**Hand-over note: visit to a wetland survey and film group**

They film ponds, reed beds and mud banks from low down. Propellers foul in the weed, and somebody then wades in after the boat. They want a radio-controlled amphibious paddle-track boat that drives from grass into water and out again.

- **Volume and price:** ten a year; a middle-priced product.
- **Transport:** it travels ready to drive, steering straight and camera up, in a box 900 × 400 × 300 mm inside.
- **Mass:** at most 3.6 kg with battery and camera, plus 0.2 kg of their own sensors, kept dry.
- **Afloat with the sensors:** at least 20 mm from water to deck.
- **Ashore:** 2.5 m/s on short, firm grass. It climbs a 20° bank, turns round within a path 3 m wide, and crosses roots and stones 10 mm high at 1 m/s.
- **Abuse:** stones will jam the track while the driver holds the throttle open. Nothing may break.
- **Power:** ten minutes' driving on the packs they own: 11.1 V, 2,200 mAh, 106 × 34 × 24 mm, XT60 plug.
- **Radio:** their 2.4 GHz transmitters, 100 m range. It must stop driving if the signal is lost.
- **Camera:** theirs, 53 × 24 × 21 mm over the lens, with round ends and its own cell. It looks back over the boat from at least 150 mm above the water and is aimed without tools. Their other mounts use standard action-camera fingers: 3 mm thick, 15 mm across, M5 screw.
- **Surroundings:** fresh water, mud and grit. They hose it down after use, and want to take the drive out with hand tools.

**Our side:** a small workshop with a lathe, a mill, printers and an assembly bench. The usual outside suppliers do moulding, casting, sheet metal, cutting, machining, printing, springs, foam and circuit boards, and model shops and bearing dealers deliver from stock.

# The design

Coordinates: x to starboard, y forward from the stern, z up from the paddle tips.

## What the bank, the pond and a stone ask

Laden, I allow 3.45 kg, or 34 N. A 20° bank needs 34 × sin 20° = 12 N, and skis carrying as much as half the weight add about 6 N, so the track must push with 18 N. At 2.5 m/s under load it should run clearly faster unloaded.

The knocks are a jammed track, 60 N from below (nearly twice the weight), 25 N sideways, and 80 N when a root catches the bow at 1 m/s.

## One track in a forked hull

| Choice | Taken | Alternative | Why it loses |
|---|---|---|---|
| Track | one, in a slot between two prongs | one each side | a second chain, sealed reduction and slip clutch |
| Bow support | steered skis with fins | wheels and a rudder | a fin is runner ashore and rudder afloat |
| Motor | sealed, in an open pocket beside the track | in the dry bay | its drive would pierce the dry hull |
| Reduction | two spur stages | one stage | 17 × 14.1 = 240 teeth at module 0.8 is 192 mm across; the track frame is 76 mm high |
| Hull | printed sections | moulded shell | tooling spread over ten a year |

The hull is 700 long and 244 wide, with its keel at z 20 and deck at z 76. Below z 50 the bay displaces about 1.5 L, the bow 0.3 L and the prongs 1.2 L; track, blocks and skis add roughly 0.25 L. That carries 3.25 kg. The payload sinks it by 0.2 L / 0.12 m² = 1.7 mm. Foam floats widen it to 354 mm, above the resting waterline, where they resist roll.

Closed buoyancy blocks reach between the track's two runs and carry its frame.

## From 11,100 rpm to the paddles

A plain 1/2 × 1/8 inch stainless chain runs on 20-tooth sprockets. Its steel joints suit grit better than printed hinges. Each of the 24 outer links carries a cupped paddle, clamped by a loose jaw and two screws. Wide paddles with an open centre alternate with narrow ones that sweep that centre. The tips reach 20 mm below the keel.

The motor gives 1,000 rpm/V. Ratios 59:17 and 69:17 make 14.1:1, so the chain runs at 11,100 / 14.1 / 60 × 0.254 m = 3.3 m/s unloaded. At 10 A:

- torque: 9.55 mN m/A × 10 × 14.1 × 0.88 = 1.2 N m
- thrust: 1.19 / 0.0406 m = 29 N, against the 18 N needed

## When a stone stops the track

The controller holds the motor to 18 A, or 2.1 N m at the sprocket. The spinning rotor can still hit harder, so the first gear drives through six friction pegs between two plates. Five disc springs press them with 140 N: 2 × 0.2 × 140 × 0.013 m = 0.73 N m, which after losses is 2.8 N m at the sprocket, or 69 N in the chain. The motor alone cannot make it slip. It stalls, and is switched off after 1 s.

The tight run wraps the idler, so the rear axle sees 2 × 69 = 138 N. On 8 mm aluminium between blocks 128 mm apart that is 69 N × 59 mm = 4.1 N m, or about 82 MPa, where 7075-T6 yields at about 500. Each idler bearing carries 69 N; this size takes over 500 N at rest.

## Gears below the waterline

The gear case's floor is at z 43, under water. A foam gasket, a lip seal on the drive shaft, a rubber gasket under the motor and a bonded cap on the layshaft are to keep it dry, which a soak must show. The gears run without grease, acetal against brass and stainless steel. A screw drains the lowest point.

The bay's hatch has a 3 mm foam gasket in a 2 mm groove under eight screws.

## Skis that steer on mud and water

Each ski hangs on a wishbone, a camber link and a sprung damper. The wishbone moves 14°, which lifts the ski 16 mm; standing laden uses about a quarter. The fin's front rises at 25°, and the ski tips nose-up by as much as 20°, never nose-down.

The servo stalls at 1.8 N m, but a servo saver gives way at 0.8 N m. Through the 14 mm horn and the bellcranks that leaves 0.8 / 14 × 15 / 20 × 24 = 1.0 N m at the kingpins. Even half the boat's weight scrubbing at 50 mm needs 17 × 0.4 × 0.05 = 0.3 N m. A horn swing of 38° turns the skis about 29° on their kingpins; these lean 25°, which leaves 27° on the ground.

## Pieces

| Pieces | Material | Process and what it asks |
|---|---|---|
| Hull sections, blocks, cover | PETG | filament printing, epoxy-painted; 1.2 mm skin with ribs under loads, no section over 244 mm |
| Paddles, jaws, skis | PETG | filament printing, solid, layers running along the load |
| Tray, axle blocks, servo mount, frame bars, bearing cap | PETG | filament printing |
| Track frame, gear case, sprockets, suspension, bellcranks, mast, camera holder | PA12 | nylon powder printing; bearing seats reamed, pivots reamed or drilled |
| Floats | foam | routed from sheet |
| Slide rail, fins | acetal | laser-cut, flat |
| Two large gears | acetal | turned and hobbed |
| Drive shaft, layshaft, stub axles | stainless 303 | turned; the layshaft also milled and hobbed |
| Pinion, posts, sleeves, bushes | brass | turned; pinion hobbed |
| Rear axle | aluminium 7075 | turned, ground, anodised |
| Motor plate, tower, tie bar, centre link | aluminium 6061 | laser-cut; the motor plate's bearing seat and dowel holes reamed |
| Slipper plates | stainless 304 | laser-cut |
| Springs | stainless 304 | coiled |
| Gaskets | foam, NBR | laser-cut |
| Power board | FR4 | two-layer board |

Bought: motor, servo and saver, controller, receiver, chain, bearings, seal, dampers, ball links, switch, plugs, straps and camera buckle.

## Wires that let the drive come out

Battery current passes a 20 A fuse and a booted main switch to the controller. Three motor wires run along the left deck through a sealed plug and enter by a grommet. The controller's 6 V supply feeds receiver and servo. Lost signal sets the throttle to neutral. The switch unplugs, so the cover comes right off.

## Assembly and wash-down

1. Dowel and bond the hull; paint the seams; set the inserts.
2. Build the chain loop with its paddles, close the frame round it, then add layshaft, motor and blocks.
3. Lower the drive into the slot, tension the chain and fit six screws.
4. Fit the bow axle, steering and skis, then the electronics, cover and mast. With the mast at 38°, file its line on across the buckle's fingers.

For service the motor is unplugged and those six screws release the drive. A hole in each frame side lets a hose reach the idler's teeth.

## Check against the customer's targets

| Target | Verdict |
|---|---|
| Box 900 × 400 × 300 | met: 807 × 354 × 271 mm |
| 3.6 kg | to be weighed: first estimate 2.8 kg, about 3.25 with thin walls printed solid, paint and wires |
| 0.2 kg payload, 20 mm freeboard | to be tested: about 23 mm to the main deck on the motor side; the tray's fence holds only the battery, so the sensors have a hook-and-loop strap of their own, which passes through two drain holes ahead of the battery and holds them down, clear of the wiring |
| 2.5 m/s | to be tested: 3.3 m/s unloaded |
| 20° bank | thrust suffices, 29 N against 18; grip to be tested |
| 3 m path | to be tested: 0.49 m / tan 27° = 1.0 m radius, about 2.5 m across over the bow |
| 10 mm roots | to be tested: about 12 mm of ski lift left when laden; the ski's inner bearing or its peg must change first, as below |
| Jam without damage | to be tested: a wide paddle stopped at one wing sees an estimated 28 MPa, and PETG yields at about 45 to 50 |
| Ten minutes | to be tested: 0.8 × 2.2 Ah / 10 A = 10.6 min, with little left for banks and mud; an average above 10.5 A misses, and then calls for a lower gear |
| 100 m range, stop on lost signal | range, and pairing with their transmitters, to be tested; failsafe set to neutral |
| Camera 150 mm above water | met: lens about 205 mm up, two thumbscrew joints |
| Drive out with hand tools | met: six screws and a plug |
| Their pack, camera and mounts | met: 107 × 35 mm fence on the tray, XT60, standard fingers |
| Hosed down, sensors dry | to be tested: gaskets, grommets and bungs |
| Middle price | not costed: parts and outside work must be priced for ten a year |

Weak spots:

- The motor pocket's floor is only 1 to 2 mm above still water, so ripples wet it; hence the sealed motor. The stern's axle recesses lie about 10 mm up. The hull is closed beneath both, but they fall short of 20 mm: the customer must say whether they count as deck. If they do, the hull needs more volume under water to float higher.
- The boat heels slightly towards the motor.
- A root that catches a fin with 80 N presses the inner ski bearing with about 490 N. That is above the 440 N or so that this size is rated for at rest, so hard knocks may dent it. This stays open: before release the hub needs a larger inner bearing, or a peg farther out than its 12.5 mm.
- Paddles lean by an estimated 5 to 9° at rated thrust.
- The mast must not be driven below its 38° setting, or the right hub carrier can touch it on a bump: the gap is about 5 mm there, but under 0.5 mm at 33°. A line across the mast's foot joint marks the setting: a groove 1 mm wide, printed in the mast's fingers and filed across the buckle's. At 33° its parts stand about 0.7 mm out of line. The model has no stop there yet, and the foot joint needs one.

design.py (build123d, millimetres) builds the pieces and their assembly, and ends with product, the parts list, where each made piece names the folder of its shop programs. Its other words: bodies: what moves as one, the first standing still; joins: how the copies of a body hold; joints: a tree, each at 0 in the pose drawn; stops: copies that meet at the end of a range; loops: pins that close a linkage; couples: gears, screws, belts and cables; springs: their two ends; cables: drawn only; order: each copy with the way it comes from, and how far; show: about six seconds of the product at work; carries: the load of its use; yearly: how many are made in a year; spec: the ratings, loads, sizes and flows of such a product; drives: what moves each axis; tools: tool points with their payload; balances: it walks, flies, swims or balances. Part 1 of 4:

FILE: design.py
"""Radio-controlled amphibious boat: a forked hull, one paddle track, and a sprung, steered ski axle at the bow."""
from functools import cache
from math import acos, asin, atan2, cos, degrees, dist, hypot, pi, radians, sin, tan

from build123d import *

# x runs to starboard, y forward from the stern, z up from the paddle tips.

ADD, CUT, KEEP = Mode.ADD, Mode.SUBTRACT, Mode.INTERSECT
X, Y, Z = Vector(1, 0, 0), Vector(0, 1, 0), Vector(0, 0, 1)
SIDES = {"right": 1, "left": -1}
HANDS = tuple(SIDES.values())

# Holes and fits
M3_CLEAR, M4_CLEAR, M5_CLEAR = 3.4, 4.5, 5.3
M3_PIVOT, M4_PIVOT = 3.2, 4.2
TAPPING_PILOT = 2.3
DRILL_POINT = 0.3  # of the diameter
INSERT_LENGTH = {3: 5, 4: 6}
NUT_POCKET = 1.5
PRESS = 0.05
RUN = 0.25
PIN_PLAY, PIVOT_PLAY = 0.02, 0.05  # in reamed holes

# Hull
DECK = 76
KEEL = 20  # deep enough to float the motor's pocket clear of the water with the payload aboard; under water
WALL, RIB = 1.2, 1.6  # the skin, and the webs that lead loads into it
HALF_BEAM, SLOT_HALF = 122, 64
PRONG_X, PRONG_HALF = (HALF_BEAM + SLOT_HALF) / 2, (HALF_BEAM - SLOT_HALF) / 2
STEP_Y, SLOT_END, BOW_Y, LENGTH = 147, 387, 588, 700
DECK_EDGE, BILGE = 2.5, 1
COVE = 2  # inside the rounded edges
TAIL_Z, TAIL_RUN, TAIL_CORNER = 49, 95, 8
RECESS_Y, RECESS_Z = 87, 62
BLOCK_X, BLOCK_Z, BLOCK_EDGE = 22, 44, 4
LIP_Y, LIP_CREST, LIP_END, LIP_Z, LEFT_LIP_X = 276, 292, 299, 85, 94
LIP_BLEND, LIP_ROUND = 16, 4
POCKET_X, POCKET_Y, POCKET_Z = 112, (212, 270), 54
BOW_PLAN = [(HALF_BEAM, BOW_Y), (HALF_BEAM, 612), (107, 657), (89, 664), (78, 685), (42, LENGTH)]
NOSE_Z = 60
FLANGE_WIDTH = 7  # bonded lands between the sections
DOWEL_D, DOWEL_LENGTH, DOWEL_Z, DOWEL_INSET = 4, 16, 42, 4
DOWEL_HOLE, DOWEL_DEPTH = DOWEL_D + 0.2, DOWEL_LENGTH / 2 + 0.5
BOSS_D, BOSS_DEPTH = 9, 11
GUSSET, GUSSET_X, BOW_WEB_X = 22, (-60, 0, 60), 21.5
BULKHEAD_RIBS, BULKHEAD_RIB = [s * x for s in HANDS for x in (BOW_WEB_X, 70)], (2 * RIB, 12)
CORBEL = 11  # carries the screw that holds a buoyancy block down
BUNG_D, BUNG_Y, BUNG_Z, LIMBER_D, LIMBER_Y = 8, 378, 67.5, 6, 691  # drains above the waterline

# Floats
FLOAT_Y, FLOAT_WIDTH, FLOAT_T = (33, 364), 55, 20
FLOAT_RAMPS, FLOAT_TIP, FLOAT_CORNER = (40, 56), 6, 4
FLOAT_DOWELS, FLOAT_DOWEL_Z = (308, 332), 69

# Cover
COVER_PLAN = [(67, 409), (92, 452), (92, 582)]
COVER_FLANGE_PLAN = [(80, 404), (103, 446), (103, 587)]
COVER_TOP, COVER_CREASE, COVER_NOSE_Z, COVER_FLANGE, COVER_EDGE = 127, 499, 84, 2.4, 3
COVER_SIDE = -COVER_PLAN[-1][0]
SIDE_SCREWS, NOSE_SCREWS = [(s * 98, y) for s in HANDS for y in (449, 515, 578)], [(s * 23, 593) for s in HANDS]
COVER_SCREWS = SIDE_SCREWS + NOSE_SCREWS
EAR_R, EAR_ROOT = 4.5, 14  # two ears hold the cover's low nose down on the gasket
HATCH_INSET, COAMING_OUT, COAMING_T = 5, 4, 4
GASKET_HALF, GASKET_T, GROOVE_HALF, GROOVE_DEPTH = 1.75, 3, 2.25, 2  # closed-cell foam, squeezed by a third

# Electrics under the cover
TRAY_Z, TRAY_T, TRAY_INSET = 31, 1.2, 8
TRAY_TOP = TRAY_Z + TRAY_T
DRAIN_D, DRAINS = 21, [(x, y) for x in (-13, 14, 41) for y in (530, 557)]
BATTERY, BATTERY_AT, FENCE_HIGH = (106, 34, 24), (0, 492), 8
STRAP_WIDTH, STRAP_T = 20, 1.2
SENSORS_AT, SENSOR_STRAP_HALF = (14, 543.5), 13.5  # between the middle two of the front drains, which pass their strap
CONTROLLER, CONTROLLER_AT = (45, 36, 26), (-38, 444)
RECEIVER, RECEIVER_AT, RECEIVER_SOCKETS = (35, 24, 13), (-48, 540), (-7, 0, 7)
BOARD, BOARD_AT, BOARD_LIFT, BOARD_CORNER = (72, 44, 1.6), (27, 445), 6, 2
BOARD_HOLES, BOARD_HOLE_D = [(a * 32, b * 18) for a in HANDS for b in HANDS], 3.2
# The board's screws pass through the tray's posts into bosses on the floor's ribs, which take the push and pull on its plugs
BOARD_SCREWS, BOARD_POST_D, BOARD_POST_BORE = [(BOARD_AT[0] + x, BOARD_AT[1] + y) for x, y in BOARD_HOLES], 7, 4
FLOOR_RIBS, FLOOR_LIMBER = (BOARD_SCREWS[-1][1], 466, 516, 562), (105, 4)
TRAY_SCREWS = [(s * 74, y) for s in HANDS for y in FLOOR_RIBS[1::2]]
XT60_PITCH, XT60_BODY, XT60_AT = 7.2, (8, 16, 15), [(28, 0), (-28, 0)]
XT30_PITCH, XT30_BODY, XT30_AT, SENSE_PADS, FUSE_AT = 5, (5.2, 10.2, 12), (-8.5, 12), (12, -16), (12, 11)
SWITCH_PADS = [(XT30_AT[0] + s * XT30_PITCH / 2, XT30_AT[1]) for s in HANDS]
XT60_HOLE, XT30_HOLE, FUSE_PEG = 4.5, 2.7, 2.4
SWITCH_Y, SWITCH_Z, SWITCH_THREAD, SWITCH_BODY, BOOT_LENGTH = 461, 88, 12, (29, 16, 18), 44
SWITCH_NUT, SWITCH_TERMINALS, SWITCH_PANEL, SEAL_T, SEAL_GAP = (15, 3), 9, 3.6, 1, 0.8

# Cable ways
PHASE_D, PHASE_PITCH, PHASE_X, PHASE_ENTRY_Y, PHASE_GROMMET_D = 3, 3.5, -105, 426, 15
POWER_D, LEAD_D, AERIAL_D = 3.6, 1.2, 1.3
PLUG_GRIP = 0.02
COUPLER_Y, COUPLER_D, COUPLER_HALF, COUPLER_SPIGOT = 322, 13, 14, (9, 6)  # the motor's plug and socket
CLIP_WIDTH, CLIP_T, CLIP_REACH = 8, 0.8, 11
CLIP_SCREW = (PHASE_X + CLIP_REACH, COUPLER_Y + COUPLER_HALF / 2)
LEAD_GROMMET_D, LEAD_PITCH, LEAD_X, LEAD_ENTRY_Y, LEAD_Z = 10, 1.5, -34, 606, 62
AERIAL_AT, AERIAL_GROMMET_D = (-112, 500), 6

# Track: a plain ISO 606 081 chain (1/2 x 1/8 inch), with a paddle on each outer link
CHAIN_PITCH, CHAIN_LINKS, CHAIN_PHASE = 12.7, 48, 0.8
ROLLER_D, CHAIN_INNER, CHAIN_OUTER, CHAIN_PLATE, CHAIN_PIN = 7.75, 3.3, 7.6, 1, (3.66, 9.4)
INNER_PLATE, OUTER_PLATE = (9.9, 6.6), (8.4, 5.8)  # across the eyes and the waist
SPROCKET_TEETH, SPROCKET_T, TOOTH_HIGH = 20, 2.8, 3.5
TOOTH_RELIEF = (0.9, 5)  # ISO 606 side relief and its height
PITCH_R = CHAIN_PITCH / (2 * sin(pi / SPROCKET_TEETH))
TRACK_SPAN = (CHAIN_LINKS - SPROCKET_TEETH) / 2 * CHAIN_PITCH
PADDLE_TIP, PADDLE_T, PADDLE_FACE = 32.5, 3, -7
BLADE_ROOT, PADDLE_KNEE, PADDLE_CUP, TIP_LAND = 7.5, 18.5, 6, 1
# A shoe's two jaws shut the link's plates and pin ends in their pockets. Shoes stay 4 apart round the sprockets, and 1 clear of the frame
SHOE_HALF, SHOE_FRONT, BRIDGE_Z, SHOE_HIGH, SHOE_PLAY = PADDLE_T - PADDLE_FACE, 8, 5.8, 13, 1
JAW_X, JAW_Z, JAW_TAPER, JAW_SLIT, JAW_HEEL, JAW_PLAY = 3.1, -7.5, (3, 5), 0.4, 1.2, 0.15
PIN_POCKET, JAW_SCREWS, JAW_SCREW_Z = (4, 1.5), (-3.5, 4), 8.8
SKID_HALF, SKID_Z = 5, (-1, 1, 5.5)  # lands on the frame's edge only when one wing stands on a stone
RIB_Z, WIDE_RIB, NARROW_RIB = (13.5, 17.5), (42, 12), (19, 5)  # reach and depth
WIDE_BLADE = [(39, BLADE_ROOT), (47, 13), (47, PADDLE_TIP), (17, PADDLE_TIP), (8, RIB_Z[1])]
NARROW_BLADE = [(19, BLADE_ROOT), (23, 12.5), (23, PADDLE_TIP)]
PADDLE_LINKS = range(0, CHAIN_LINKS, 2)
WIDE_LINKS, NARROW_LINKS = PADDLE_LINKS[::2], PADDLE_LINKS[1::2]
TRACK_Z, IDLER_Y = PITCH_R + PADDLE_TIP, 124
DRIVE_Y = IDLER_Y + TRACK_SPAN

# Track frame
FRAME_IN, FRAME_T, FRAME_R = 9, 4, 38
FRAME_OUT, SHOE_X = FRAME_IN + FRAME_T, FRAME_IN - SHOE_PLAY
BAR_Y, BAR_WIDTH, BAR_T, BAR_END, BAR_SCREWS = 195, 18, 5, 75, (32, 48.5, 65)
BAR_BOLT_Z, BAR_CORNER = 91, 3
FRAME_SCREWS = [(176, TRACK_Z - 18), (249, TRACK_Z)]  # from the right, into blind inserts
FRAME_DOWELS, FRAME_DOWEL = [(y, z + 10) for y, z in FRAME_SCREWS], (4, 16)
SPACER_D, RAIL_T = 11, 2
FRAME_WEB, FRAME_RIM, FRAME_SPINE = 2.2, 7, 24  # each side is pocketed from within, between a rim and a spine through both axles
RINSE_D, RINSE_AT = 7, (-13, 28)  # from the rear axle; a hose washes the idler's teeth through it
AXLE_D, AXLE_FIT, AXLE_LENGTH = 8, 7.98, 204
TAKE_UP = (-6, 1)  # travel of the rear axle: 2% of wear in the chain
PILLOW_R, PILLOW_RING, PILLOW_WIDTH, PILLOW_Y, PILLOW_T, PILLOW_HOLES = 14, 14, 41, (-20, 21), 4, (-14, 10)
SET_SCREW_WAY = Vector(0, 1, 1).normalized()
BEARING_WIDTH, BEARING_FLANGE, SHIM_T = 5, 1.1, 1  # F688
WASHER_T = 0.8
HUB_HALF, BEARING_OUT = FRAME_IN - BEARING_FLANGE, FRAME_OUT + BEARING_FLANGE
IDLER_HALF = HUB_HALF - BEARING_FLANGE
PIN_D, PIN_LENGTH, PIN_BORE = 2.5, 18, 2.49  # the final gear's pin, pressed in on the bench
# The sprocket's hub slides over a loose drive pin and shuts it in a slot; a thread-locked screw in the shaft's end draws the two together
DRIVE_PIN, DRIVE_PIN_X, DRIVE_PIN_BORE, SLOT_PLAY = (3, 20), -2, 3.05, 0.15
SPROCKET_HUB, SPROCKET_HUB_D, SPROCKET_NECK_D, SPROCKET_NOSE_D, SPROCKET_NOSE_X = (-4, 3), 26, 14, 10.6, BEARING_OUT - BEARING_WIDTH
END_THREAD, END_DRILL, END_WASHER = (5, 8.5), (4.2, 11), (5.3, 10, 1)

# Reduction, 14:1 in two spur stages
MODULE, PRESSURE_ANGLE, BACKLASH = 0.8, 20, 0.08
PINION_TEETH, FIRST_GEAR_TEETH, LAYSHAFT_TEETH, FINAL_GEAR_TEETH = 17, 59, 17, 69
LAY_Y = DRIVE_Y - MODULE * (LAYSHAFT_TEETH + FINAL_GEAR_TEETH) / 2
MOTOR_Y = LAY_Y - MODULE * (PINION_TEETH + FIRST_GEAR_TEETH) / 2
GEAR_FACE, GEAR_HUB, GEAR_HUB_D, FIRST_GEAR_FACE = 8, 7, 18, 5
FINAL_GEAR_X, DRIVE_SHAFT_X = -FRAME_OUT - 2.5, (-31, BEARING_OUT - 0.3)
JOURNAL_FIT, JOURNAL_LENGTH, COLLAR_D, LAY_FACE = 4.98, 5, 6.5, 9
MAIN_SEAT_D, LAY_SEAT_D = 15.96, 10.99  # press fits for F688 and F685 bearings
LAY_STEPS = (JOURNAL_LENGTH, JOURNAL_LENGTH + 1.5, JOURNAL_LENGTH + 1.5 + LAY_FACE)
# Slipper clutch: six friction pegs in the first gear, between two plates on the layshaft's flats. It is set to slip at 0.73 N m, 2.8 N m at the sprocket,
# a third more than the controller's current limit lets the motor give: it takes the rotor's blow when the track jams, and then the motor stalls.
# Five disc springs in series press it with 140 N, and keep it above that limit through 0.8 of wear
SLIPPER_D, SLIPPER_T, LAY_FLATS, LAY_THREAD = 33, 1.5, 6.6, 6
FRICTION_PEG, FRICTION_HOLE, FRICTION_R, FRICTION_PEGS = (5, 6), 4.92, 13, 6
GEAR_BUSH_D, GEAR_BUSH_SEAT = 10, 9.92
DISC_SPRING, DISC_FITTED, DISCS, SLIPPER_NUT = (8.2, 16, 0.4), 0.55, 5, (13, 4)  # DIN 2093 C16, 0.9 high when free
SLIPPER_PLATES = (LAY_STEPS[2], LAY_STEPS[2] + SLIPPER_T + FRICTION_PEG[1])
SLIPPER_MIDDLE, DISC_Z = (sum(SLIPPER_PLATES) + SLIPPER_T) / 2, SLIPPER_PLATES[1] + SLIPPER_T
LAY_SEAT_END = DISC_Z + 7.5
LAY_LENGTH, LAY_FLOAT = LAY_SEAT_END + 1.5 + JOURNAL_LENGTH, 0.4
LAY_X = -FRAME_OUT - 1 + JOURNAL_LENGTH
CASE_RIM, MOTOR_PLATE_T, CASE_WALL = LAY_X - LAY_LENGTH + JOURNAL_LENGTH - 1, 3, 2
GEAR_ROOM = [(MOTOR_Y - DRIVE_Y, 17), (LAY_Y - DRIVE_Y, 25.8), (0, 29.8)]  # y and radius round each shaft
CASE_PLAN, CASE_CORNER, CASE_FLANGE, CASE_BOSS = [(-88, 23.5), (-38, 32), (-3, 36), (36, 36)], 14, 4, (7, 14)
CASE_SEAL, CASE_GASKET_HALF, CASE_GROOVE_HALF = 2.6, 1, 1.4
CASE_SCREWS = [(y, s * z) for y, z in ((-75, 22), (21.5, 31)) for s in HANDS]
CASE_DOWELS, CASE_DOWEL = [(-82, -16.5), (31, 21.5)], (3, 10)
# What else keeps the case dry: a lip seal on the drive shaft, a blind seat and a cap on the layshaft, a gasket under the motor, and a drain screw
SEAL, SEAL_LIP_D, SEAL_X, SEAL_BOSS_D = (16, 4), 7.8, -4.5, 22
BLIND_SEAT, BLIND_BOSS = 5, (16, 9.5)
CAP, CAP_ROOM = (20, 3.2), (11.3, 1.8)
MOTOR_GASKET_D, MOTOR_GASKET_T, MOTOR_GAP = 35, 0.5, 0.4
CASE_DRAIN_X, CASE_DRAIN_Z, CASE_DRAIN_BOSS_D = -33, -37.5, 10
PINION_FACE, PINION_HUB, PINION_HUB_D, PINION_X = 8, 6, 11.5, -26
# 36 mm motor face: 13 mm pilot, two M3 at 25 mm, 5 mm shaft with a flat
MOTOR_D, MOTOR_LENGTH, MOTOR_PILOT, MOTOR_SCREWS, MOTOR_SHAFT, MOTOR_SHAFT_LENGTH, MOTOR_FLAT = 36, 60, 13, 12.5, 5, 20, 2
PLATE_X = CASE_RIM - MOTOR_PLATE_T
MOTOR_X = PLATE_X - MOTOR_GAP
MOTOR_LEADS = (25, 16)

# Bow axle, in its own frame: u across, v forward along the pivots, w up along the kingpins
KICK_UP, AXLE_Y, AXLE_Z = 25, 698, 96
BOW_AXLE = Plane((0, AXLE_Y, AXLE_Z), X, (0, -sin(radians(KICK_UP)), cos(radians(KICK_UP))))
V, W = BOW_AXLE.y_dir, BOW_AXLE.z_dir
INNER_U, OUTER_U, KINGPIN_U, HUB_W = 18, 88, 104, -22
ARM_LENGTH, DROOP = hypot(OUTER_U - INNER_U, HUB_W), degrees(atan2(-HUB_W, OUTER_U - INNER_U))
BUMP = 14  # degrees of wishbone travel
ARM_V, ARM_T, EYE_R, LUG_T = (-8, 25), 7, 4.5, 4.5
ARM_FORK, FORK_R, FORK_RAMP, FORK_DEPTH, FORK_CORNER = (-10, 17), 5.5, (26, 14), 7.5, 2.5
SPINE_HALF, SPINE_W, TOWER_WALL = 13, 8, (18, 6, 30)
BRACKET_PLAN, BRACKET_T, BRACKET_SCREWS = [(29, 646), (29, 664), (20, 696)], 3, (12, 679)
BRACKET_RIB, BRACKET_SEAT = (7, 654, 10), (676, 7)
TIE_BAR_T = 3
CARRIER_V, CARRIER_R, CARRIER_WEB, CARRIER_HIGH, KNUCKLE_HALF, KNUCKLE_R = (-5, 11), 5.5, 6, 15, 8, 6.5
CAMBER_IN, CAMBER_OUT, CLEVIS_T = (30, 22), (95, 2), 3
TOWER_T, TOWER_SCREWS = 3, (11, 22)
TOWER_PLAN = [(22, SPINE_W), (37, 17), (33, 36), (36.5, 68), (25.5, 68), (21, 31)]
DAMPER_TOP, DAMPER_V, DAMPER_ON_ARM, DAMPER_EYE = (31, 63), 18, (55, 8), 6
DAMPER_SEAT, SPRING_LENGTH, PISTON_Z, DAMPER_STROKE = 26, 43, (42, 45), 18
BUMPER_D, BUMPER_LENGTH = 8, 7  # on the damper's rod, where it leaves 11 of the stroke
SPRING_OD, SPRING_WIRE, SPRING_COILS, SPRING_FREE = 16, 1.2, 6, 44  # ashore the laden boat takes about a quarter of the travel
POST_D, POST_FLANGE_D, POST_BORE, CRANK_FOOT_D = 5, 8, 3.2, 12
STEER_ARM, STEER_ARM_T = (-2, -24), 4
STUB_SHANK, STUB_STEPS, STUB_COLLAR_D, STUB_D, STUB_THREAD = 8, (-5.5, 11, 12, 36), 7.4, 6, 9.5
SKI_BEARINGS, SKI_RING, SKI_SEAT_D, SKI_FLANGE = (0, 11), (7.4, 13, 5), 12.96, (15, 1.1)  # F686 bearings
PEG_D, PEG_R, PEG_ARC, PEG_LENGTH, SKI_PITCH = 5, 12.5, 14, 5, 20  # the ski swings from level to nose up
SKI_HUB_R, SKI_HUB_WIDTH, SKI_FOOT, SKI_LEG_T = 17, 20, 26, 16
LEG_WALL, LEG_POCKET = 3.5, (-47, -19)  # in the leg's inboard face
SKI_Z = 8  # the sole runs 12 below the keel; under water
SKI_T, SKI_WIDTH, SKI_TAIL, SKI_FLAT, SKI_BEND, SKI_SWEEP = 3.5, 35, -31, 42, 75, 50
FIN_T, FIN_TONGUE, FIN_SCREWS, FIN_SCREW_Z, FIN_GROOVE = 4, (20, 16), (-5, 5), 11, 1.2
FIN_Y, FIN_KNEE, FIN_RAMP = (-30, 88), 53, 25

# Steering; the servo has the standard 40 x 20 body with holes at 48 x 10
BALL_D, BALL_LENGTH, ROD_END_LENGTH, ROD_END_THREAD = 6.8, 9, 17, 10
SERVO, SERVO_Y, SERVO_Z, SERVO_X, SERVO_TAB_X, SERVO_TAB_T = (33, 40, 20), 622, 96, -12, 13, 2.5
SERVO_HOLES, SPLINE_Y, SPLINE_D = [(a * 24, b * 5) for a in HANDS for b in HANDS], 612, 6
SERVO_SWING = 38
SAVER_X, SAVER_D, SAVER_T, SAVER_ARM, SAVER_ARM_T = 23, 20, 8, 14, 3
MOUNT_PLATE, MOUNT_SCREWS = (26, 599, 644, 3), [(s * 21, y) for s in HANDS for y in (604, 636)]
CRANK_X, CRANK_Y, CRANK_ARM, CRANK_INPUT, CRANK_R, CRANK_T = 22, 652, 20, 15, 5, 4
CRANK_Z, CRANK_TOP, CRANK_ARM_T, CENTRE_LINK_T, BUSH_FLOAT = 84.5, 105.5, 6, 2, 0.1
CENTRE_LINK_Z, BUSH_LENGTH = CRANK_Z + CRANK_ARM_T + BUSH_FLOAT, CRANK_ARM_T + 2 * BUSH_FLOAT

# Mast, with action-camera fingers: 3 thick, 15 across, M5 thumbscrews
MAST_X, MAST_FOOT, MAST_LENGTH, MAST_ANGLE, MAST_T, MAST_SAG = 92, (634, 94), 182, 38, 9, 5
FINGER_T, FINGER_GAP, FINGER_R, FINGER_REACH, THUMBSCREW_LENGTH = 3, 3.3, 7.5, 9, 19  # with the fingers drawn shut, the screw's tip stays 2 off its nut's floor
KNOB_LENGTH, KNOB_HEAD = 38, (29, 33)
FINGER_PITCH = FINGER_T + FINGER_GAP
FINGERS_HALF = FINGER_PITCH + FINGER_T / 2
PAD, PAD_AT = (35, 50, 2.5), [(MAST_X - 2, 622), (91, 31)]
PAD_RAIL, BUCKLE_T, SWIVEL_D, SWIVEL_Z = (11, 14, 28), 2.4, 30, (6.8, 9.8)
PAD_TURNS = (45, 0)  # the bow's pad lets the buckle out past the cover's corner
CAMERA, CAMERA_Z, HOLDER_WALL, HOLDER_DEPTH, LENS_Z, LENS_D = (24, 18, 53), 37, 1.6, 14, 14, 13
HOOK_REACH, HOOK_WIDTH, CAMERA_EDGE, PUSH_OUT_D = 1.5, 12, 4, 14
MAST_RANGE, CAMERA_RANGE = (-19, 120), (-148, 52)
MARK_D, MARK_WAY = 1, 150  # the line across the foot's joint, and its place round it in degrees up from forward


def axle(u, v, w):
    """A point of the bow axle's frame in the boat's."""
    return BOW_AXLE.from_local_coords((u, v, w))


def damper_foot(lift=0):
    """u and w of the damper's lower eye with the wishbone lifted by so many degrees."""
    a, (s, h) = radians(DROOP - lift), DAMPER_ON_ARM
    return INNER_U + s * cos(a) + h * sin(a), h * cos(a) - s * sin(a)


def chain_pin(k):
    """y and z of pin k; the pins count forward along the top run."""
    straight, t = TRACK_SPAN / CHAIN_PITCH, (k + CHAIN_PHASE) % CHAIN_LINKS
    way, start, end = (1, IDLER_Y, DRIVE_Y) if t < CHAIN_LINKS / 2 else (-1, DRIVE_Y, IDLER_Y)
    t %= CHAIN_LINKS / 2
    if t <= straight:
        return start + way * t * CHAIN_PITCH, TRACK_Z + way * PITCH_R
    a = 2 * pi * (t - straight) / SPROCKET_TEETH
    return end + way * PITCH_R * sin(a), TRACK_Z + way * PITCH_R * cos(a)


def chain_link(k):
    """Middle of link k, and its slope in degrees."""
    (y0, z0), (y1, z1) = chain_pin(k), chain_pin(k + 1)
    return ((y0 + y1) / 2, (z0 + z1) / 2), degrees(atan2(z1 - z0, y1 - y0))


DAMPER_LENGTH = dist(DAMPER_TOP, damper_foot())
SPRING_FOOT = DAMPER_SEAT + SPRING_LENGTH
HUB = axle(0, 0, HUB_W)
TOWER_V = BALL_LENGTH / 2
LUGS_V = (ARM_V[0] - RUN - LUG_T, ARM_V[1] + RUN + LUG_T)
MAST_HEAD = (MAST_FOOT[0] + MAST_LENGTH * cos(radians(MAST_ANGLE)), MAST_FOOT[1] + MAST_LENGTH * sin(radians(MAST_ANGLE)))
SEAM_DOWELS = [(s * (PRONG_X + k * (PRONG_HALF - DOWEL_INSET)), y) for y in (STEP_Y, SLOT_END) for s in HANDS for k in HANDS]
SEAM_DOWELS += [(s * (HALF_BEAM - DOWEL_INSET), BOW_Y) for s in HANDS]
BOW_INSERTS = [(s * x, y) for x, y in ((CRANK_X, CRANK_Y), BRACKET_SCREWS) for s in HANDS] + MOUNT_SCREWS + NOSE_SCREWS
SIDE_VIEW = Plane.YZ
END_VIEW = Plane((0, 0, 0), X, -Y)

# Ball links: the ball's centre and its screw's axis at each end
DRAG_LINK = ((Vector(SAVER_X + SAVER_T + BALL_LENGTH / 2, SPLINE_Y, SERVO_Z + SAVER_ARM), X), (Vector(CRANK_X + CRANK_INPUT, CRANK_Y, CRANK_TOP + BALL_LENGTH / 2), Z))
TIE_RODS = [((Vector(s * CRANK_X, CRANK_Y + CRANK_ARM, CENTRE_LINK_Z + CENTRE_LINK_T + BALL_LENGTH / 2), Z),
             (axle(s * (KINGPIN_U + STEER_ARM[0]), STEER_ARM[1], HUB_W + KNUCKLE_HALF + BALL_LENGTH / 2), W)) for s in HANDS]
CAMBER_LINKS = [tuple((axle(s * u, 0, w), -V) for u, w in (CAMBER_IN, CAMBER_OUT)) for s in HANDS]
LINKS = [DRAG_LINK, *TIE_RODS, *CAMBER_LINKS]


def rod_length(link):
    return round((link[1][0] - link[0][0]).length - 2 * (ROD_END_LENGTH - ROD_END_THREAD + 1.5))


# Features

def both(half):
    """A closed outline from its starboard half."""
    return [*half, *((-a, b) for a, b in reversed(half))]


def outline(points, radius=0, grow=0):
    with BuildSketch() as sketch:
        Polygon(*points, align=None)
        if grow:
            offset(amount=grow, kind=Kind.INTERSECTION)
        if radius:
            fillet(sketch.vertices(), radius)
    return sketch.sketch


def raise_sketch(sketch, plane, start, end, mode=ADD):
    """Extrudes a sketch between two heights above a plane."""
    extrude(plane.offset(start) * sketch, end - start, dir=plane.z_dir, mode=mode)


def prism(points, plane, start, end, mode=ADD, radius=0, grow=0):
    raise_sketch(outline(points, radius, grow), plane, start, end, mode)


def block(xs, ys, zs, mode=ADD, radius=0):
    prism([(xs[0], ys[0]), (xs[1], ys[0]), (xs[1], ys[1]), (xs[0], ys[1])], Plane.XY, *zs, mode, radius)


def rounds(places, way, d, length, mode=ADD):
    """Bosses or holes that start at the places and run along way."""
    with Locations(*(Plane(p, z_dir=way) for p in places)):
        Cylinder(d / 2, length, align=(Align.CENTER, Align.CENTER, Align.MIN), mode=mode)


def lever(a, b, width, plane, start, end, mode=ADD):
    """A bar with round ends from a to b."""
    with BuildSketch() as sketch:
        with Locations(((a[0] + b[0]) / 2, (a[1] + b[1]) / 2)):
            SlotCenterToCenter(dist(a, b), width, rotation=degrees(atan2(b[1] - a[1], b[0] - a[0])))
    raise_sketch(sketch.sketch, plane, start, end, mode)


def turned(profile, mode=ADD):
    """Revolves a half section of (radius, z) about z."""
    revolve(Plane.XZ * outline(profile), Axis.Z, mode=mode)


def hexagon(across, start, end, mode=ADD, plane=Plane.XY, places=((0, 0),)):
    with BuildSketch() as sketch:
        with Locations(*places):
            RegularPolygon(across / 2, 6, major_radius=False)
    raise_sketch(sketch.sketch, plane, start, end, mode)


def span(half, middle=0):
    return middle - half, middle + half


def insert_holes(places, size, way=-Z):
    rounds(places, way, size + 1, INSERT_LENGTH[size] + 3, CUT)


def blind_holes(places, way, d, depth):
    """Drilled holes that end in the drill's point."""
    rounds(places, way, d, depth, CUT)
    with Locations(*(Plane(Vector(p) + way * depth, z_dir=way) for p in places)):
        Cone(d / 2, 0, DRILL_POINT * d, align=(Align.CENTER, Align.CENTER, Align.MIN), mode=CUT)


def dowel_sockets(places, way):
    with Locations(*(Plane(p, x_dir=Z, z_dir=way) for p in places)):
        Box(DOWEL_HOLE + 2 * WALL, DOWEL_HOLE + 2 * WALL, DOWEL_DEPTH + WALL, align=(Align.CENTER, Align.CENTER, Align.MIN))
    rounds(places, way, DOWEL_HOLE, DOWEL_DEPTH, CUT)


def gear_outline(teeth):
    """Involute teeth, the first one centred on +x."""
    pitch, alpha = MODULE * teeth / 2, radians(PRESSURE_ANGLE)
    base, root, tip = pitch * cos(alpha), pitch - 1.25 * MODULE, pitch + MODULE
    low = max(base, root)
    radii = [low + (tip - low) * k / 4 for k in range(5)]

    def half_angle(r):
        roll = acos(min(base / r, 1))
        return (pi * MODULE / 2 - BACKLASH) / (2 * pitch) + tan(alpha) - alpha - tan(roll) + roll

    def polar(r, a):
        return r * cos(a), r * sin(a)

    with BuildSketch() as sketch:
        with BuildLine():
            for k in range(teeth):
                a, step = 2 * pi * k / teeth, 2 * pi / teeth
                for s in HANDS:
                    Spline(*(polar(r, a + s * half_angle(r)) for r in radii))
                    if root < low:
                        Line(polar(root, a + s * half_angle(low)), polar(low, a + s * half_angle(low)))
                ThreePointArc(polar(tip, a - half_angle(tip)), polar(tip, a), polar(tip, a + half_angle(tip)))
                ThreePointArc(polar(root, a + half_angle(low)), polar(root, a + step / 2), polar(root, a + step - half_angle(low)))
        make_face()
    return sketch.sketch


def tip_radius(teeth):
    return MODULE * (teeth + 2) / 2


# Hull

def make_stern():
    """A closed buoyancy prong with the recess for an axle block."""
    slope_end, half = RECESS_Y + DECK - RECESS_Z, PRONG_HALF
    plan = both([(half - TAIL_CORNER, 0), (half, TAIL_CORNER), (half, STEP_Y)])
    profile = [(0, TAIL_Z), (TAIL_RUN, KEEL), (STEP_Y, KEEL), (STEP_Y, RECESS_Z), (slope_end, RECESS_Z), (RECESS_Y, DECK), (0, DECK)]
    gable = (DECK - TAIL_Z) / 2
    with BuildPart() as room:
        prism(plan, Plane.XY, KEEL, DECK - WALL, grow=-WALL)
        fillet(room.edges().group_by(Axis.Z)[-1], COVE)
        prism(profile, SIDE_VIEW, *span(half), KEEP, grow=-WALL)
        prism([(0, TAIL_Z + gable), (5 * gable, TAIL_Z - 4 * gable), (STEP_Y, 0), (STEP_Y, DECK + gable), (2 * gable, DECK + gable)], SIDE_VIEW, *span(half), KEEP)
    with BuildPart() as part:
        prism(plan, Plane.XY, KEEL, DECK)
        fillet([e for e in part.edges().group_by(Axis.Z)[-1] if e.center().Y < STEP_Y - 1], DECK_EDGE)
        prism(profile, SIDE_VIEW, *span(half), KEEP)
        add(room.part, mode=CUT)
        block(span(BOSS_D / 2 + 0.5), (IDLER_Y + PILLOW_HOLES[0] - 5, STEP_Y), (RECESS_Z - BOSS_DEPTH, RECESS_Z))
        block(span(RIB / 2), (IDLER_Y + PILLOW_HOLES[0] - 5, STEP_Y), (KEEL, RECESS_Z))
        insert_holes([(0, IDLER_Y + y, RECESS_Z) for y in PILLOW_HOLES], 4)
        dowel_sockets([(s * (half - DOWEL_INSET), STEP_Y, DOWEL_Z) for s in HANDS], -Y)
    return part.part


def waist(seat_end):
    """The hull beside the track; a buoyancy block is screwed down on its lowered deck."""
    profile = [(STEP_Y, KEEL), (SLOT_END, KEEL), (SLOT_END, DECK), (seat_end, DECK), (seat_end, RECESS_Z), (STEP_Y, RECESS_Z)]
    opening = span(PRONG_HALF - FLANGE_WIDTH, PRONG_X)
    with BuildPart() as room:
        prism(profile, SIDE_VIEW, SLOT_HALF + WALL, HALF_BEAM - WALL, grow=-WALL)
        fillet(room.edges().filter_by(Axis.Y).group_by(Axis.Z)[-1].sort_by(Axis.X)[-1], COVE)
        chamfer(room.edges().filter_by(Axis.Y).group_by(Axis.Z)[0], BILGE)
    with BuildPart() as part:
        prism(profile, SIDE_VIEW, SLOT_HALF, HALF_BEAM)
        chamfer(part.edges().filter_by(Axis.Y).group_by(Axis.Z)[0], BILGE)
        fillet(part.edges().filter_by(Axis.Y).group_by(Axis.Z)[-1].sort_by(Axis.X)[-1], DECK_EDGE)
        add(room.part, mode=CUT)
        for y, way, top in ((STEP_Y, 1, RECESS_Z), (SLOT_END, -1, DECK)):
            block(opening, (y, y + way * WALL), (KEEL + FLANGE_WIDTH, top - FLANGE_WIDTH), CUT)
            dowel_sockets([(x, y, DOWEL_Z) for x, seam in SEAM_DOWELS if seam == y and x > 0], way * Y)
        dowel_sockets([(HALF_BEAM, y, FLOAT_DOWEL_Z) for y in FLOAT_DOWELS], -X)
        (inner, outer), low = span(CORBEL / 2, BAR_SCREWS[-1]), RECESS_Z - CORBEL
        prism([(inner, RECESS_Z), (inner, low), (BAR_SCREWS[-1], low - CORBEL / 2), (outer, low), (outer, RECESS_Z)], END_VIEW, *span(CORBEL / 2, -BAR_Y))
        insert_holes([(BAR_SCREWS[-1], BAR_Y, RECESS_Z)], 4)
        rounds([(SLOT_HALF, BUNG_Y, BUNG_Z)], X, BUNG_D, WALL, CUT)
    return part.part


def spray_lip(start, end):
    """Sweeps up out of the deck."""
    aft, fore = POCKET_Y[1] + WALL, LIP_END - RUN
    with BuildSketch() as sketch:
        Polygon((aft, DECK), (aft, DECK - WALL), (fore, DECK - WALL), (fore, LIP_Z), (LIP_CREST, LIP_Z), (LIP_Y, DECK), align=None)
        for corner, radius in (((LIP_Y, DECK), LIP_BLEND), ((LIP_CREST, LIP_Z), LIP_ROUND)):
            fillet(vertices().sort_by_distance(corner)[0], radius)
    raise_sketch(sketch.sketch, SIDE_VIEW, start, end)


def lengthwise(piece):
    """Laid along x, the long side of the printer's bed."""
    with BuildPart() as part:
        add(piece, rotation=(0, 0, -90))
    return part.part


def make_right_waist():
    return lengthwise(waist(LIP_END))


def make_left_waist():
    """With the open pocket in which the motor lies."""
    with BuildPart() as part:
        add(waist(POCKET_Y[0]))
        block((SLOT_HALF, POCKET_X + WALL), (POCKET_Y[0] - WALL, POCKET_Y[0]), (POCKET_Z - WALL, RECESS_Z))
        block((SLOT_HALF, POCKET_X + WALL), (POCKET_Y[0], POCKET_Y[1] + WALL), (POCKET_Z - WALL, DECK))
        block((SLOT_HALF, POCKET_X), POCKET_Y, (POCKET_Z, DECK), CUT)
        spray_lip(SLOT_HALF, LEFT_LIP_X)
        rounds([(-CLIP_SCREW[0], CLIP_SCREW[1], DECK)], -Z, BOSS_D, BOSS_DEPTH)
        rounds([(-CLIP_SCREW[0], CLIP_SCREW[1], DECK)], -Z, TAPPING_PILOT, BOSS_DEPTH - 3, CUT)
        mirror(about=Plane.YZ, mode=Mode.REPLACE)
    return lengthwise(part.part)


def buoyancy_block(end):
    """A closed float that reaches in between the two runs of the track and carries its frame. It lifts out with the track."""
    wall, side, drop = SLOT_HALF - RUN, HALF_BEAM - RUN, RECESS_Z - BLOCK_EDGE - BLOCK_Z
    inboard = [(BLOCK_X, DECK), (BLOCK_X, BLOCK_Z)]
    profile = [(STEP_Y, BLOCK_Z), (end, BLOCK_Z), (end, DECK), (STEP_Y + BLOCK_EDGE, DECK), (STEP_Y, DECK - BLOCK_EDGE)]
    gable, notch = side - WALL, CORBEL / 2 + RUN
    pillar = span(notch + RIB + 0.5, BAR_SCREWS[-1])
    web = [(BLOCK_X, RIB / 2), (pillar[0] - notch - 1, RIB / 2), (pillar[0], notch + RIB), (pillar[1], notch + RIB)]
    with BuildPart() as room:
        prism([*inboard, (wall - drop - BLOCK_EDGE, BLOCK_Z), (wall, RECESS_Z), (gable - 6, RECESS_Z), (gable, (RECESS_Z + DECK) / 2), (gable - 6, DECK)], END_VIEW, -end, -STEP_Y, grow=-WALL)
        prism(profile, SIDE_VIEW, 0, HALF_BEAM, KEEP, grow=-WALL)
        prism([(x, BAR_Y + y) for x, y in web] + [(x, BAR_Y - y) for x, y in reversed(web)], Plane.XY, BLOCK_Z, DECK, CUT)
    with BuildPart() as part:
        prism([*inboard, (wall - drop, BLOCK_Z), (wall, BLOCK_Z + drop), (wall, RECESS_Z), (side, RECESS_Z), (side, DECK)], END_VIEW, -end, -STEP_Y)
        fillet(part.edges().filter_by(Axis.Y).group_by(Axis.Z)[-1].sort_by(Axis.X)[-1], DECK_EDGE)
        prism(profile, SIDE_VIEW, 0, HALF_BEAM, KEEP)
        add(room.part, mode=CUT)
        block((BLOCK_X, pillar[0]), span(BOSS_D / 2, BAR_Y), (DECK - BOSS_DEPTH, DECK))
        insert_holes([(x, BAR_Y, DECK) for x in BAR_SCREWS[:-1]], 4)
        block(span(notch, BAR_SCREWS[-1]), span(notch, BAR_Y), (BLOCK_Z, RECESS_Z), CUT)
        rounds([(BAR_SCREWS[-1], BAR_Y, RECESS_Z)], Z, M4_CLEAR, DECK - RECESS_Z, CUT)
    return part.part


def make_right_block():
    with BuildPart() as part:
        add(buoyancy_block(LIP_END - RUN))
        spray_lip(BLOCK_X, HALF_BEAM - DECK_EDGE - 1)
    return part.part


def make_left_block():
    with BuildPart() as part:
        add(buoyancy_block(POCKET_Y[0] - RUN))
        mirror(about=Plane.YZ, mode=Mode.REPLACE)
    return part.part


def make_bay():
    """The dry compartment, with its hatch and gasket groove. Four ribs stiffen the floor and carry the tray and the power board."""
    hatch, (limber_x, limber_d) = both(COVER_PLAN), FLOOR_LIMBER
    with BuildPart() as room:
        block(span(HALF_BEAM - WALL), (SLOT_END + WALL, BOW_Y - WALL), (KEEL + WALL, DECK - WALL))
        fillet(room.edges().filter_by(Axis.Y).group_by(Axis.Z)[-1], COVE)
        chamfer(room.edges().filter_by(Axis.Y).group_by(Axis.Z)[0], BILGE)
    with BuildPart() as part:
        block(span(HALF_BEAM), (SLOT_END, BOW_Y), (KEEL, DECK))
        chamfer(part.edges().filter_by(Axis.Y).group_by(Axis.Z)[0], BILGE)
        fillet(part.edges().filter_by(Axis.Y).group_by(Axis.Z)[-1], DECK_EDGE)
        add(room.part, mode=CUT)
        prism(hatch, Plane.XY, DECK - COAMING_T, DECK, grow=COAMING_OUT + 1)
        rounds([(x, y, DECK) for x, y in SIDE_SCREWS], -Z, BOSS_D, BOSS_DEPTH)
        for x in GUSSET_X:
            prism([(SLOT_END + WALL, DECK - WALL), (hatch[0][1] + HATCH_INSET - 1, DECK - WALL), (hatch[0][1] + HATCH_INSET - 1, DECK - COAMING_T), (SLOT_END + WALL, DECK - GUSSET)], SIDE_VIEW, *span(WALL / 2, x))
        for x in BULKHEAD_RIBS:
            block(span(BULKHEAD_RIB[0] / 2, x), (BOW_Y - BULKHEAD_RIB[1], BOW_Y), (KEEL, DECK))
        for x, y in SIDE_SCREWS:
            side = (HALF_BEAM - WALL) * x / abs(x)
            prism([(x, DECK - WALL), (side, DECK - WALL), (side, DECK - GUSSET), (x, DECK - BOSS_DEPTH)], END_VIEW, *span(WALL / 2, -y))
        prism(hatch, Plane.XY, DECK - COAMING_T, DECK, CUT, grow=-HATCH_INSET)
        raise_sketch(gasket_outline(GROOVE_HALF), Plane.XY, DECK - GROOVE_DEPTH, DECK, CUT)
        insert_holes([(x, y, DECK) for x, y in SIDE_SCREWS], 3)
        for y in FLOOR_RIBS:
            block(span(HALF_BEAM - WALL), span(WALL / 2, y), (KEEL + WALL, TRAY_Z))
            rounds([(s * limber_x, y - WALL, KEEL + WALL + limber_d / 2 + 0.2) for s in HANDS], Y, limber_d, 2 * WALL, CUT)
        rounds([(x, y, KEEL) for x, y in TRAY_SCREWS + BOARD_SCREWS], Z, BOSS_D, TRAY_Z - KEEL)
        rounds([(x, y, KEEL + WALL) for x, y in TRAY_SCREWS + BOARD_SCREWS], Z, TAPPING_PILOT, TRAY_Z - KEEL, CUT)
        for y, way in ((SLOT_END, Y), (BOW_Y, -Y)):
            dowel_sockets([(x, y, DOWEL_Z) for x, seam in SEAM_DOWELS if seam == y], way)
        rounds([(PHASE_X, PHASE_ENTRY_Y, DECK)], -Z, PHASE_GROMMET_D, WALL, CUT)
        rounds([(*AERIAL_AT, DECK)], -Z, AERIAL_GROMMET_D, WALL, CUT)
        rounds([(LEAD_X, BOW_Y, LEAD_Z)], -Y, LEAD_GROMMET_D, WALL, CUT)
    return part.part


def make_bow():
    """The upswept foredeck that carries the servo and the axle; a beam and two webs lead their loads into the shell."""
    plan, profile = both(BOW_PLAN), [(BOW_Y, KEEL), (LENGTH, NOSE_Z), (LENGTH, DECK), (BOW_Y, DECK)]
    with BuildPart() as room:
        prism(plan, Plane.XY, KEEL, DECK - WALL, grow=-WALL)
        fillet([e for e in room.edges().group_by(Axis.Z)[-1] if e.center().Y > BOW_Y + 2 * WALL], COVE)
        prism(profile, SIDE_VIEW, *span(HALF_BEAM), KEEP, grow=-WALL)
        block(span(HALF_BEAM - FLANGE_WIDTH), (BOW_Y, BOW_Y + WALL), (KEEL + FLANGE_WIDTH, DECK - FLANGE_WIDTH))
        block(span(HALF_BEAM), (BOW_Y, LENGTH), (KEEL, KEEL + FLANGE_WIDTH), CUT)
        block(span(BOW_WEB_X), span(BOSS_D / 2 + 0.5, BRACKET_SCREWS[1]), (DECK - BOSS_DEPTH, DECK), CUT)
        for s in HANDS:
            block(span(RIB / 2, s * BOW_WEB_X), (BOW_Y, LENGTH), (KEEL, DECK), CUT)
    with BuildPart() as part:
        prism(plan, Plane.XY, KEEL, DECK)
        fillet([e for e in part.edges().group_by(Axis.Z)[-1] if e.center().Y > BOW_Y + 1], DECK_EDGE)
        prism(profile, SIDE_VIEW, *span(HALF_BEAM), KEEP)
        add(room.part, mode=CUT)
        dowel_sockets([(x, y, DOWEL_Z) for x, y in SEAM_DOWELS if y == BOW_Y], Y)
        rounds([(x, y, DECK) for x, y in BOW_INSERTS], -Z, BOSS_D, BOSS_DEPTH)
        insert_holes([(x, y, DECK) for x, y in BOW_INSERTS], 3)
        rounds([(LEAD_X, LEAD_ENTRY_Y, DECK)], -Z, LEAD_GROMMET_D, WALL, CUT)
        rounds([(s * BOW_WEB_X - RIB, LIMBER_Y, BUNG_Z) for s in HANDS], X, LIMBER_D, 2 * RIB, CUT)
        rounds([(0, LENGTH, BUNG_Z)], -Y, BUNG_D, WALL, CUT)
    return part.part


def float_profile():
    (aft, fore), bottom, tip = FLOAT_Y, DECK - FLOAT_T, DECK - FLOAT_TIP
    return [(aft, DECK), (aft, tip), (aft + FLOAT_RAMPS[0], bottom), (fore - FLOAT_RAMPS[1], bottom), (fore, tip), (fore, DECK)]


def make_right_float():
    with BuildPart() as part:
        block((0, FLOAT_WIDTH), FLOAT_Y, (DECK - FLOAT_T, DECK), radius=FLOAT_CORNER)
        prism(float_profile(), SIDE_VIEW, 0, FLOAT_WIDTH, KEEP)
        blind_holes([(0, y, FLOAT_DOWEL_Z) for y in FLOAT_DOWELS], X, DOWEL_HOLE, DOWEL_DEPTH)
    return part.part


def make_left_float():
    with BuildPart() as part:
        add(make_right_float())
        mirror(about=Plane.YZ, mode=Mode.REPLACE)
    return part.part


def make_cover():
    plan, aft, fore = both(COVER_PLAN), COVER_PLAN[0][1], COVER_PLAN[-1][1]
    profile = [(aft, DECK - WALL), (fore, DECK - WALL), (fore, COVER_NOSE_Z), (COVER_CREASE, COVER_TOP), (aft, COVER_TOP)]
    with BuildPart() as room:
        prism(plan, Plane.XY, DECK + COVER_FLANGE, COVER_TOP, grow=-WALL)
        prism(profile, SIDE_VIEW, *span(HALF_BEAM), KEEP, grow=-WALL)
        fillet([e for e in room.edges() if e.center().Z > DECK + COVER_FLANGE + 1], COVE)
    with BuildPart() as part:
        prism(plan, Plane.XY, DECK, COVER_TOP)
        prism(profile, SIDE_VIEW, *span(HALF_BEAM), KEEP)
        fillet([e for e in part.edges() if e.center().Z > DECK + 1], COVER_EDGE)
        prism(both(COVER_FLANGE_PLAN), Plane.XY, DECK, DECK + COVER_FLANGE, radius=4)
        for x, y in NOSE_SCREWS:
            prism([(x - EAR_ROOT, fore), (x + EAR_ROOT, fore), (x + EAR_R, y), (x - EAR_R, y)], Plane.XY, DECK, DECK + COVER_FLANGE)
            rounds([(x, y, DECK)], Z, 2 * EAR_R, COVER_FLANGE)
        add(room.part, mode=CUT)
        prism(plan, Plane.XY, DECK, DECK + COVER_FLANGE, CUT, grow=-HATCH_INSET)
        rounds([(x, y, DECK) for x, y in COVER_SCREWS], Z, M3_CLEAR, COVER_FLANGE, CUT)
        block((COVER_SIDE + WALL, COVER_SIDE + SWITCH_PANEL), (SWITCH_Y - 10, SWITCH_Y + 18), (DECK + COVER_FLANGE, SWITCH_Z + 16))
        rounds([(COVER_SIDE, SWITCH_Y, SWITCH_Z)], X, SWITCH_THREAD + 0.4, SWITCH_PANEL, CUT)
    return part.part


def gasket_outline(half):
    with BuildSketch() as sketch:
        add(outline(both(COVER_PLAN), COVER_EDGE + half, half))
        add(outline(both(COVER_PLAN), COVER_EDGE - half, -half), mode=CUT)
    return sketch.sketch


def make_gasket():
    with BuildPart() as part:
        raise_sketch(gasket_outline(GASKET_HALF), Plane.XY, 0, GASKET_T)
    return part.part

def make_tray():
    """Keeps the electrics above any bilge water."""
    (bx, by), (length, width, _) = BATTERY_AT, BATTERY
    posts = [(x, y, 0) for x, y in BOARD_SCREWS]
    with BuildPart() as part:
        prism(both(COVER_PLAN), Plane.XY, 0, TRAY_T, radius=5, grow=-TRAY_INSET)
        block(span(length / 2 + 0.5 + WALL, bx), span(width / 2 + 0.5 + WALL, by), (0, TRAY_T + FENCE_HIGH))
        block(span(length / 2 + 0.5, bx), span(width / 2 + 0.5, by), (TRAY_T, TRAY_T + FENCE_HIGH), CUT)
        for s in HANDS:
            block(span(STRAP_WIDTH / 2 + 1, bx), (by + s * width / 2, by + s * (width / 2 + 3)), (0, TRAY_T + FENCE_HIGH), CUT)
        rounds(posts, Z, BOARD_POST_D, TRAY_T + BOARD_LIFT)
        rounds(posts, Z, BOARD_POST_BORE, TRAY_T + BOARD_LIFT, CUT)
        rounds([(x, y, 0) for x, y in TRAY_SCREWS], Z, M3_CLEAR, TRAY_T, CUT)
        rounds([(x, y, 0) for x, y in [*DRAINS, (bx - 32, by), (bx + 32, by), BOARD_AT]], Z, DRAIN_D, TRAY_T, CUT)
    return part.part


def make_power_board():
    with BuildPart() as part:
        block(span(BOARD[0] / 2), span(BOARD[1] / 2), (0, BOARD[2]), radius=BOARD_CORNER)
        sockets = [(x, y + s * XT60_PITCH / 2) for x, y in XT60_AT for s in HANDS]
        for holes, d in ((BOARD_HOLES, BOARD_HOLE_D), (sockets, XT60_HOLE), (SWITCH_PADS, XT30_HOLE), ([FUSE_AT], FUSE_PEG)):
            rounds([(x, y, 0) for x, y in holes], Z, d, BOARD[2], CUT)
    return part.part


# Track

def plate_outline(size, grow=0):
    """A chain plate: two eyes and a waist."""
    eye, waist, half = size[0] / 2 + grow, size[1] / 2 + grow, CHAIN_PITCH / 2
    hollow = (half ** 2 + waist ** 2 - eye ** 2) / (2 * (eye - waist))
    y, z = half * hollow / (eye + hollow), (waist + hollow) * eye / (eye + hollow)
    with BuildSketch() as sketch:
        with BuildLine():
            for s in HANDS:
                ThreePointArc((s * y, z), (s * (half + eye), 0), (s * y, -z))
                ThreePointArc((-y, s * z), (0, s * waist), (y, s * z))
        make_face()
    return sketch.sketch


def jaw(side, top):
    """One side of the shoe, with its skid and its pockets; top is the outline above the chain, from front to back."""
    (run, rise), (pin_d, pin_deep), face = JAW_TAPER, PIN_POCKET, CHAIN_OUTER / 2
    taper = [(SHOE_HALF - run, JAW_Z), (SHOE_HALF, JAW_Z + rise), (SHOE_HALF, -JAW_Z - rise)]
    skid = [(SHOE_X, SKID_Z[0]), (FRAME_OUT, SKID_Z[0]), (FRAME_OUT, SKID_Z[1]), (SHOE_X, SKID_Z[2])]
    with BuildPart() as part:
        prism([*taper, *top, *((-y, z) for y, z in reversed(taper))], SIDE_VIEW, side * JAW_X, side * SHOE_X)
        prism([(side * x, z) for x, z in skid], END_VIEW, *span(SKID_HALF))
        raise_sketch(plate_outline(OUTER_PLATE, JAW_PLAY), SIDE_VIEW, 0, side * face, CUT)
        for s in HANDS:
            block((0, side * face), (s * CHAIN_PITCH / 2, s * CHAIN_PITCH), span(OUTER_PLATE[0] / 2 + JAW_PLAY), CUT)
        rounds([(0, y, 0) for y in span(CHAIN_PITCH / 2)], side * X, pin_d, face + pin_deep, CUT)
    return part.part


def paddle(blade, rib):
    """A cupped, ribbed blade on a bridge over one outer link, with the left jaw. The link and the chain's tension take its thrust and keep it upright."""
    (reach, deep), back = rib, -SHOE_HALF
    bridge = [(SHOE_FRONT, BRIDGE_Z), (SHOE_FRONT, SHOE_HIGH), (PADDLE_FACE + deep, RIB_Z[1]), (back, RIB_Z[1]), (back, BRIDGE_Z)]
    left = jaw(-1, bridge)
    with BuildPart() as part:
        with BuildSketch(SIDE_VIEW):
            with BuildLine():
                for y in (PADDLE_FACE, back):
                    Line((y, BRIDGE_Z), (y, PADDLE_KNEE))
                    TangentArc((y, PADDLE_KNEE), (y + PADDLE_CUP, PADDLE_TIP), tangent=(0, 1))
                for y, z in ((PADDLE_FACE, BRIDGE_Z), (PADDLE_FACE + PADDLE_CUP, PADDLE_TIP)):
                    Line((y, z), (y - PADDLE_T, z))
            make_face()
        extrude(amount=SLOT_HALF, both=True)
        prism(both(blade), END_VIEW, -PADDLE_FACE - PADDLE_CUP + TIP_LAND, PADDLE_TIP, KEEP, radius=2)
        prism(both([(reach, PADDLE_FACE), (SHOE_X, PADDLE_FACE + deep)]), Plane.XY, *RIB_Z)
        prism(bridge, SIDE_VIEW, *span(JAW_X))
        add(left)
        block((JAW_X - JAW_SLIT, JAW_X), (PADDLE_FACE, SHOE_FRONT), (BRIDGE_Z, SHOE_HIGH - JAW_HEEL), CUT)
        rounds([(JAW_X, y, JAW_SCREW_Z) for y in JAW_SCREWS], -X, TAPPING_PILOT, JAW_X + SHOE_X, CUT)
    return part.part


def make_wide_paddle():
    return paddle(WIDE_BLADE, WIDE_RIB)


def make_narrow_paddle():
    return paddle(NARROW_BLADE, NARROW_RIB)


def make_paddle_jaw():
    """The shoe's right jaw. It bears on the bridge's heel, and two screws draw it onto the link; slackened by 3 mm, it lets the paddle go."""
    back = PADDLE_FACE + RUN
    right = jaw(1, [(SHOE_FRONT, BRIDGE_Z), (SHOE_FRONT, SHOE_HIGH), (back, SHOE_HIGH), (back, BRIDGE_Z)])
    with BuildPart() as part:
        add(right)
        rounds([(JAW_X, y, JAW_SCREW_Z) for y in JAW_SCREWS], X, M3_CLEAR, SHOE_X - JAW_X, CUT)
    return part.part


def chain_plates(first, size):
    """Every second link's side plates."""
    plate = plate_outline(size)
    with BuildSketch() as sketch:
        with Locations(*(Location(*chain_link(k)) for k in range(first, CHAIN_LINKS, 2))):
            add(plate)
    return sketch.sketch


def make_chain():
    inner, outer = chain_plates(1, INNER_PLATE), chain_plates(0, OUTER_PLATE)
    with BuildPart() as part:
        for d, length in ((ROLLER_D, CHAIN_INNER), CHAIN_PIN):
            rounds([(-length / 2, *chain_pin(k)) for k in range(CHAIN_LINKS)], X, d, length)
        for plates, inside in ((inner, CHAIN_INNER / 2), (outer, CHAIN_OUTER / 2 - CHAIN_PLATE)):
            extrude([*(SIDE_VIEW.offset(inside) * plates).faces(), *(SIDE_VIEW.offset(-inside - CHAIN_PLATE) * plates).faces()], CHAIN_PLATE, dir=X)
    return part.part


def sprocket_outline():
    """Teeth for 081 chain, with a roller seat on +x."""
    seat, flare = ROLLER_D / 2 + 0.1, radians(22)
    y, x = seat * cos(flare), -seat * sin(flare)
    with BuildSketch() as gap:
        Circle(seat)
        Polygon((x, -y), (x + ROLLER_D, -y - ROLLER_D * tan(flare)), (x + ROLLER_D, y + ROLLER_D * tan(flare)), (x, y), align=None)
    with BuildSketch() as sketch:
        Circle(PITCH_R + TOOTH_HIGH)
        with PolarLocations(PITCH_R, SPROCKET_TEETH):
            add(gap.sketch, mode=CUT)
        with PolarLocations(24, 6):
            Circle(8.5, mode=CUT)
    return sketch.sketch


def sprocket_disc():
    """The teeth taper on both sides, and so lead the chain's plates in."""
    (relief, high), half, tip = TOOTH_RELIEF, SPROCKET_T / 2, PITCH_R + TOOTH_HIGH + 0.1
    raise_sketch(sprocket_outline(), Plane.XY, -half, half)
    for s in HANDS:
        turned([(tip - high, s * half), (tip, s * half), (tip, s * (half - relief))], CUT)


def make_drive_sprocket():
    """A slot in the hub's left face takes the drive pin; the nose bears on the right bearing's inner ring."""
    (left, right), (d, length), nose = SPROCKET_HUB, DRIVE_PIN, SPROCKET_NOSE_X
    hub, neck, tip = SPROCKET_HUB_D / 2, SPROCKET_NECK_D / 2, SPROCKET_NOSE_D / 2
    with BuildPart() as part:
        sprocket_disc()
        turned([(0, left), (hub, left), (hub, right), (neck, right + 1), (neck, nose - 2), (tip, nose - 1), (tip, nose), (0, nose)])
        rounds([(0, 0, left)], Z, AXLE_D + PIVOT_PLAY, nose - left, CUT)
        turned([(0, left), (AXLE_D / 2 + 0.6, left), (0, left + AXLE_D / 2 + 0.6)], CUT)
        block(span(length / 2 + 2 * SLOT_PLAY), span(d / 2 + SLOT_PLAY), (left, DRIVE_PIN_X + d / 2), CUT)
    return part.part


def make_idler_sprocket():
    """Takes a flanged F688 bearing from each side."""
    with BuildPart() as part:
        sprocket_disc()
        rounds([(0, 0, -IDLER_HALF)], Z, 23, 2 * IDLER_HALF)
        rounds([(0, 0, -IDLER_HALF)], Z, MAIN_SEAT_D, 2 * IDLER_HALF, CUT)
        chamfer([e for e in part.edges().filter_by(GeomType.CIRCLE) if e.radius == MAIN_SEAT_D / 2], 0.3)
    return part.part


def frame_bolts():
    """The two screws and the bolt across the frame, from the drive shaft."""
    return [(y - DRIVE_Y, z - TRACK_Z) for y, z in (*FRAME_SCREWS, (BAR_Y, BAR_BOLT_Z))]


def frame_dowels():
    return [(y - DRIVE_Y, z - TRACK_Z) for y, z in FRAME_DOWELS]


def frame_oval(radius):
    """Round the drive shaft, and round the rear axle in its foremost place."""
    length = TRACK_SPAN - TAKE_UP[1]
    with BuildSketch() as sketch:
        with Locations((-length / 2, 0)):
            SlotCenterToCenter(length, 2 * radius)
    return sketch.sketch


def frame_outline(front_windows):
    """A side of the track frame: F688 seat at the origin, tensioning slot for the rear axle."""
    with BuildSketch() as sketch:
        add(frame_oval(FRAME_R))
        Circle(MAIN_SEAT_D / 2, mode=CUT)
        with Locations((sum(TAKE_UP) / 2 - TRACK_SPAN, 0)):
            SlotCenterToCenter(TAKE_UP[1] - TAKE_UP[0], AXLE_D + 0.2, mode=CUT)
        with Locations((RINSE_AT[0] - TRACK_SPAN, RINSE_AT[1])):
            Circle(RINSE_D / 2, mode=CUT)
        with Locations((-104, -14)):
            RectangleRounded(28, 30, 6, mode=CUT)
        with Locations((-150, -12)):
            RectangleRounded(24, 34, 6, mode=CUT)
        if front_windows:
            with Locations((-75, -7)):
                RectangleRounded(20, 44, 6, mode=CUT)
            with Locations((-35, -18)):
                RectangleRounded(48, 22, 6, mode=CUT)
    return sketch.sketch
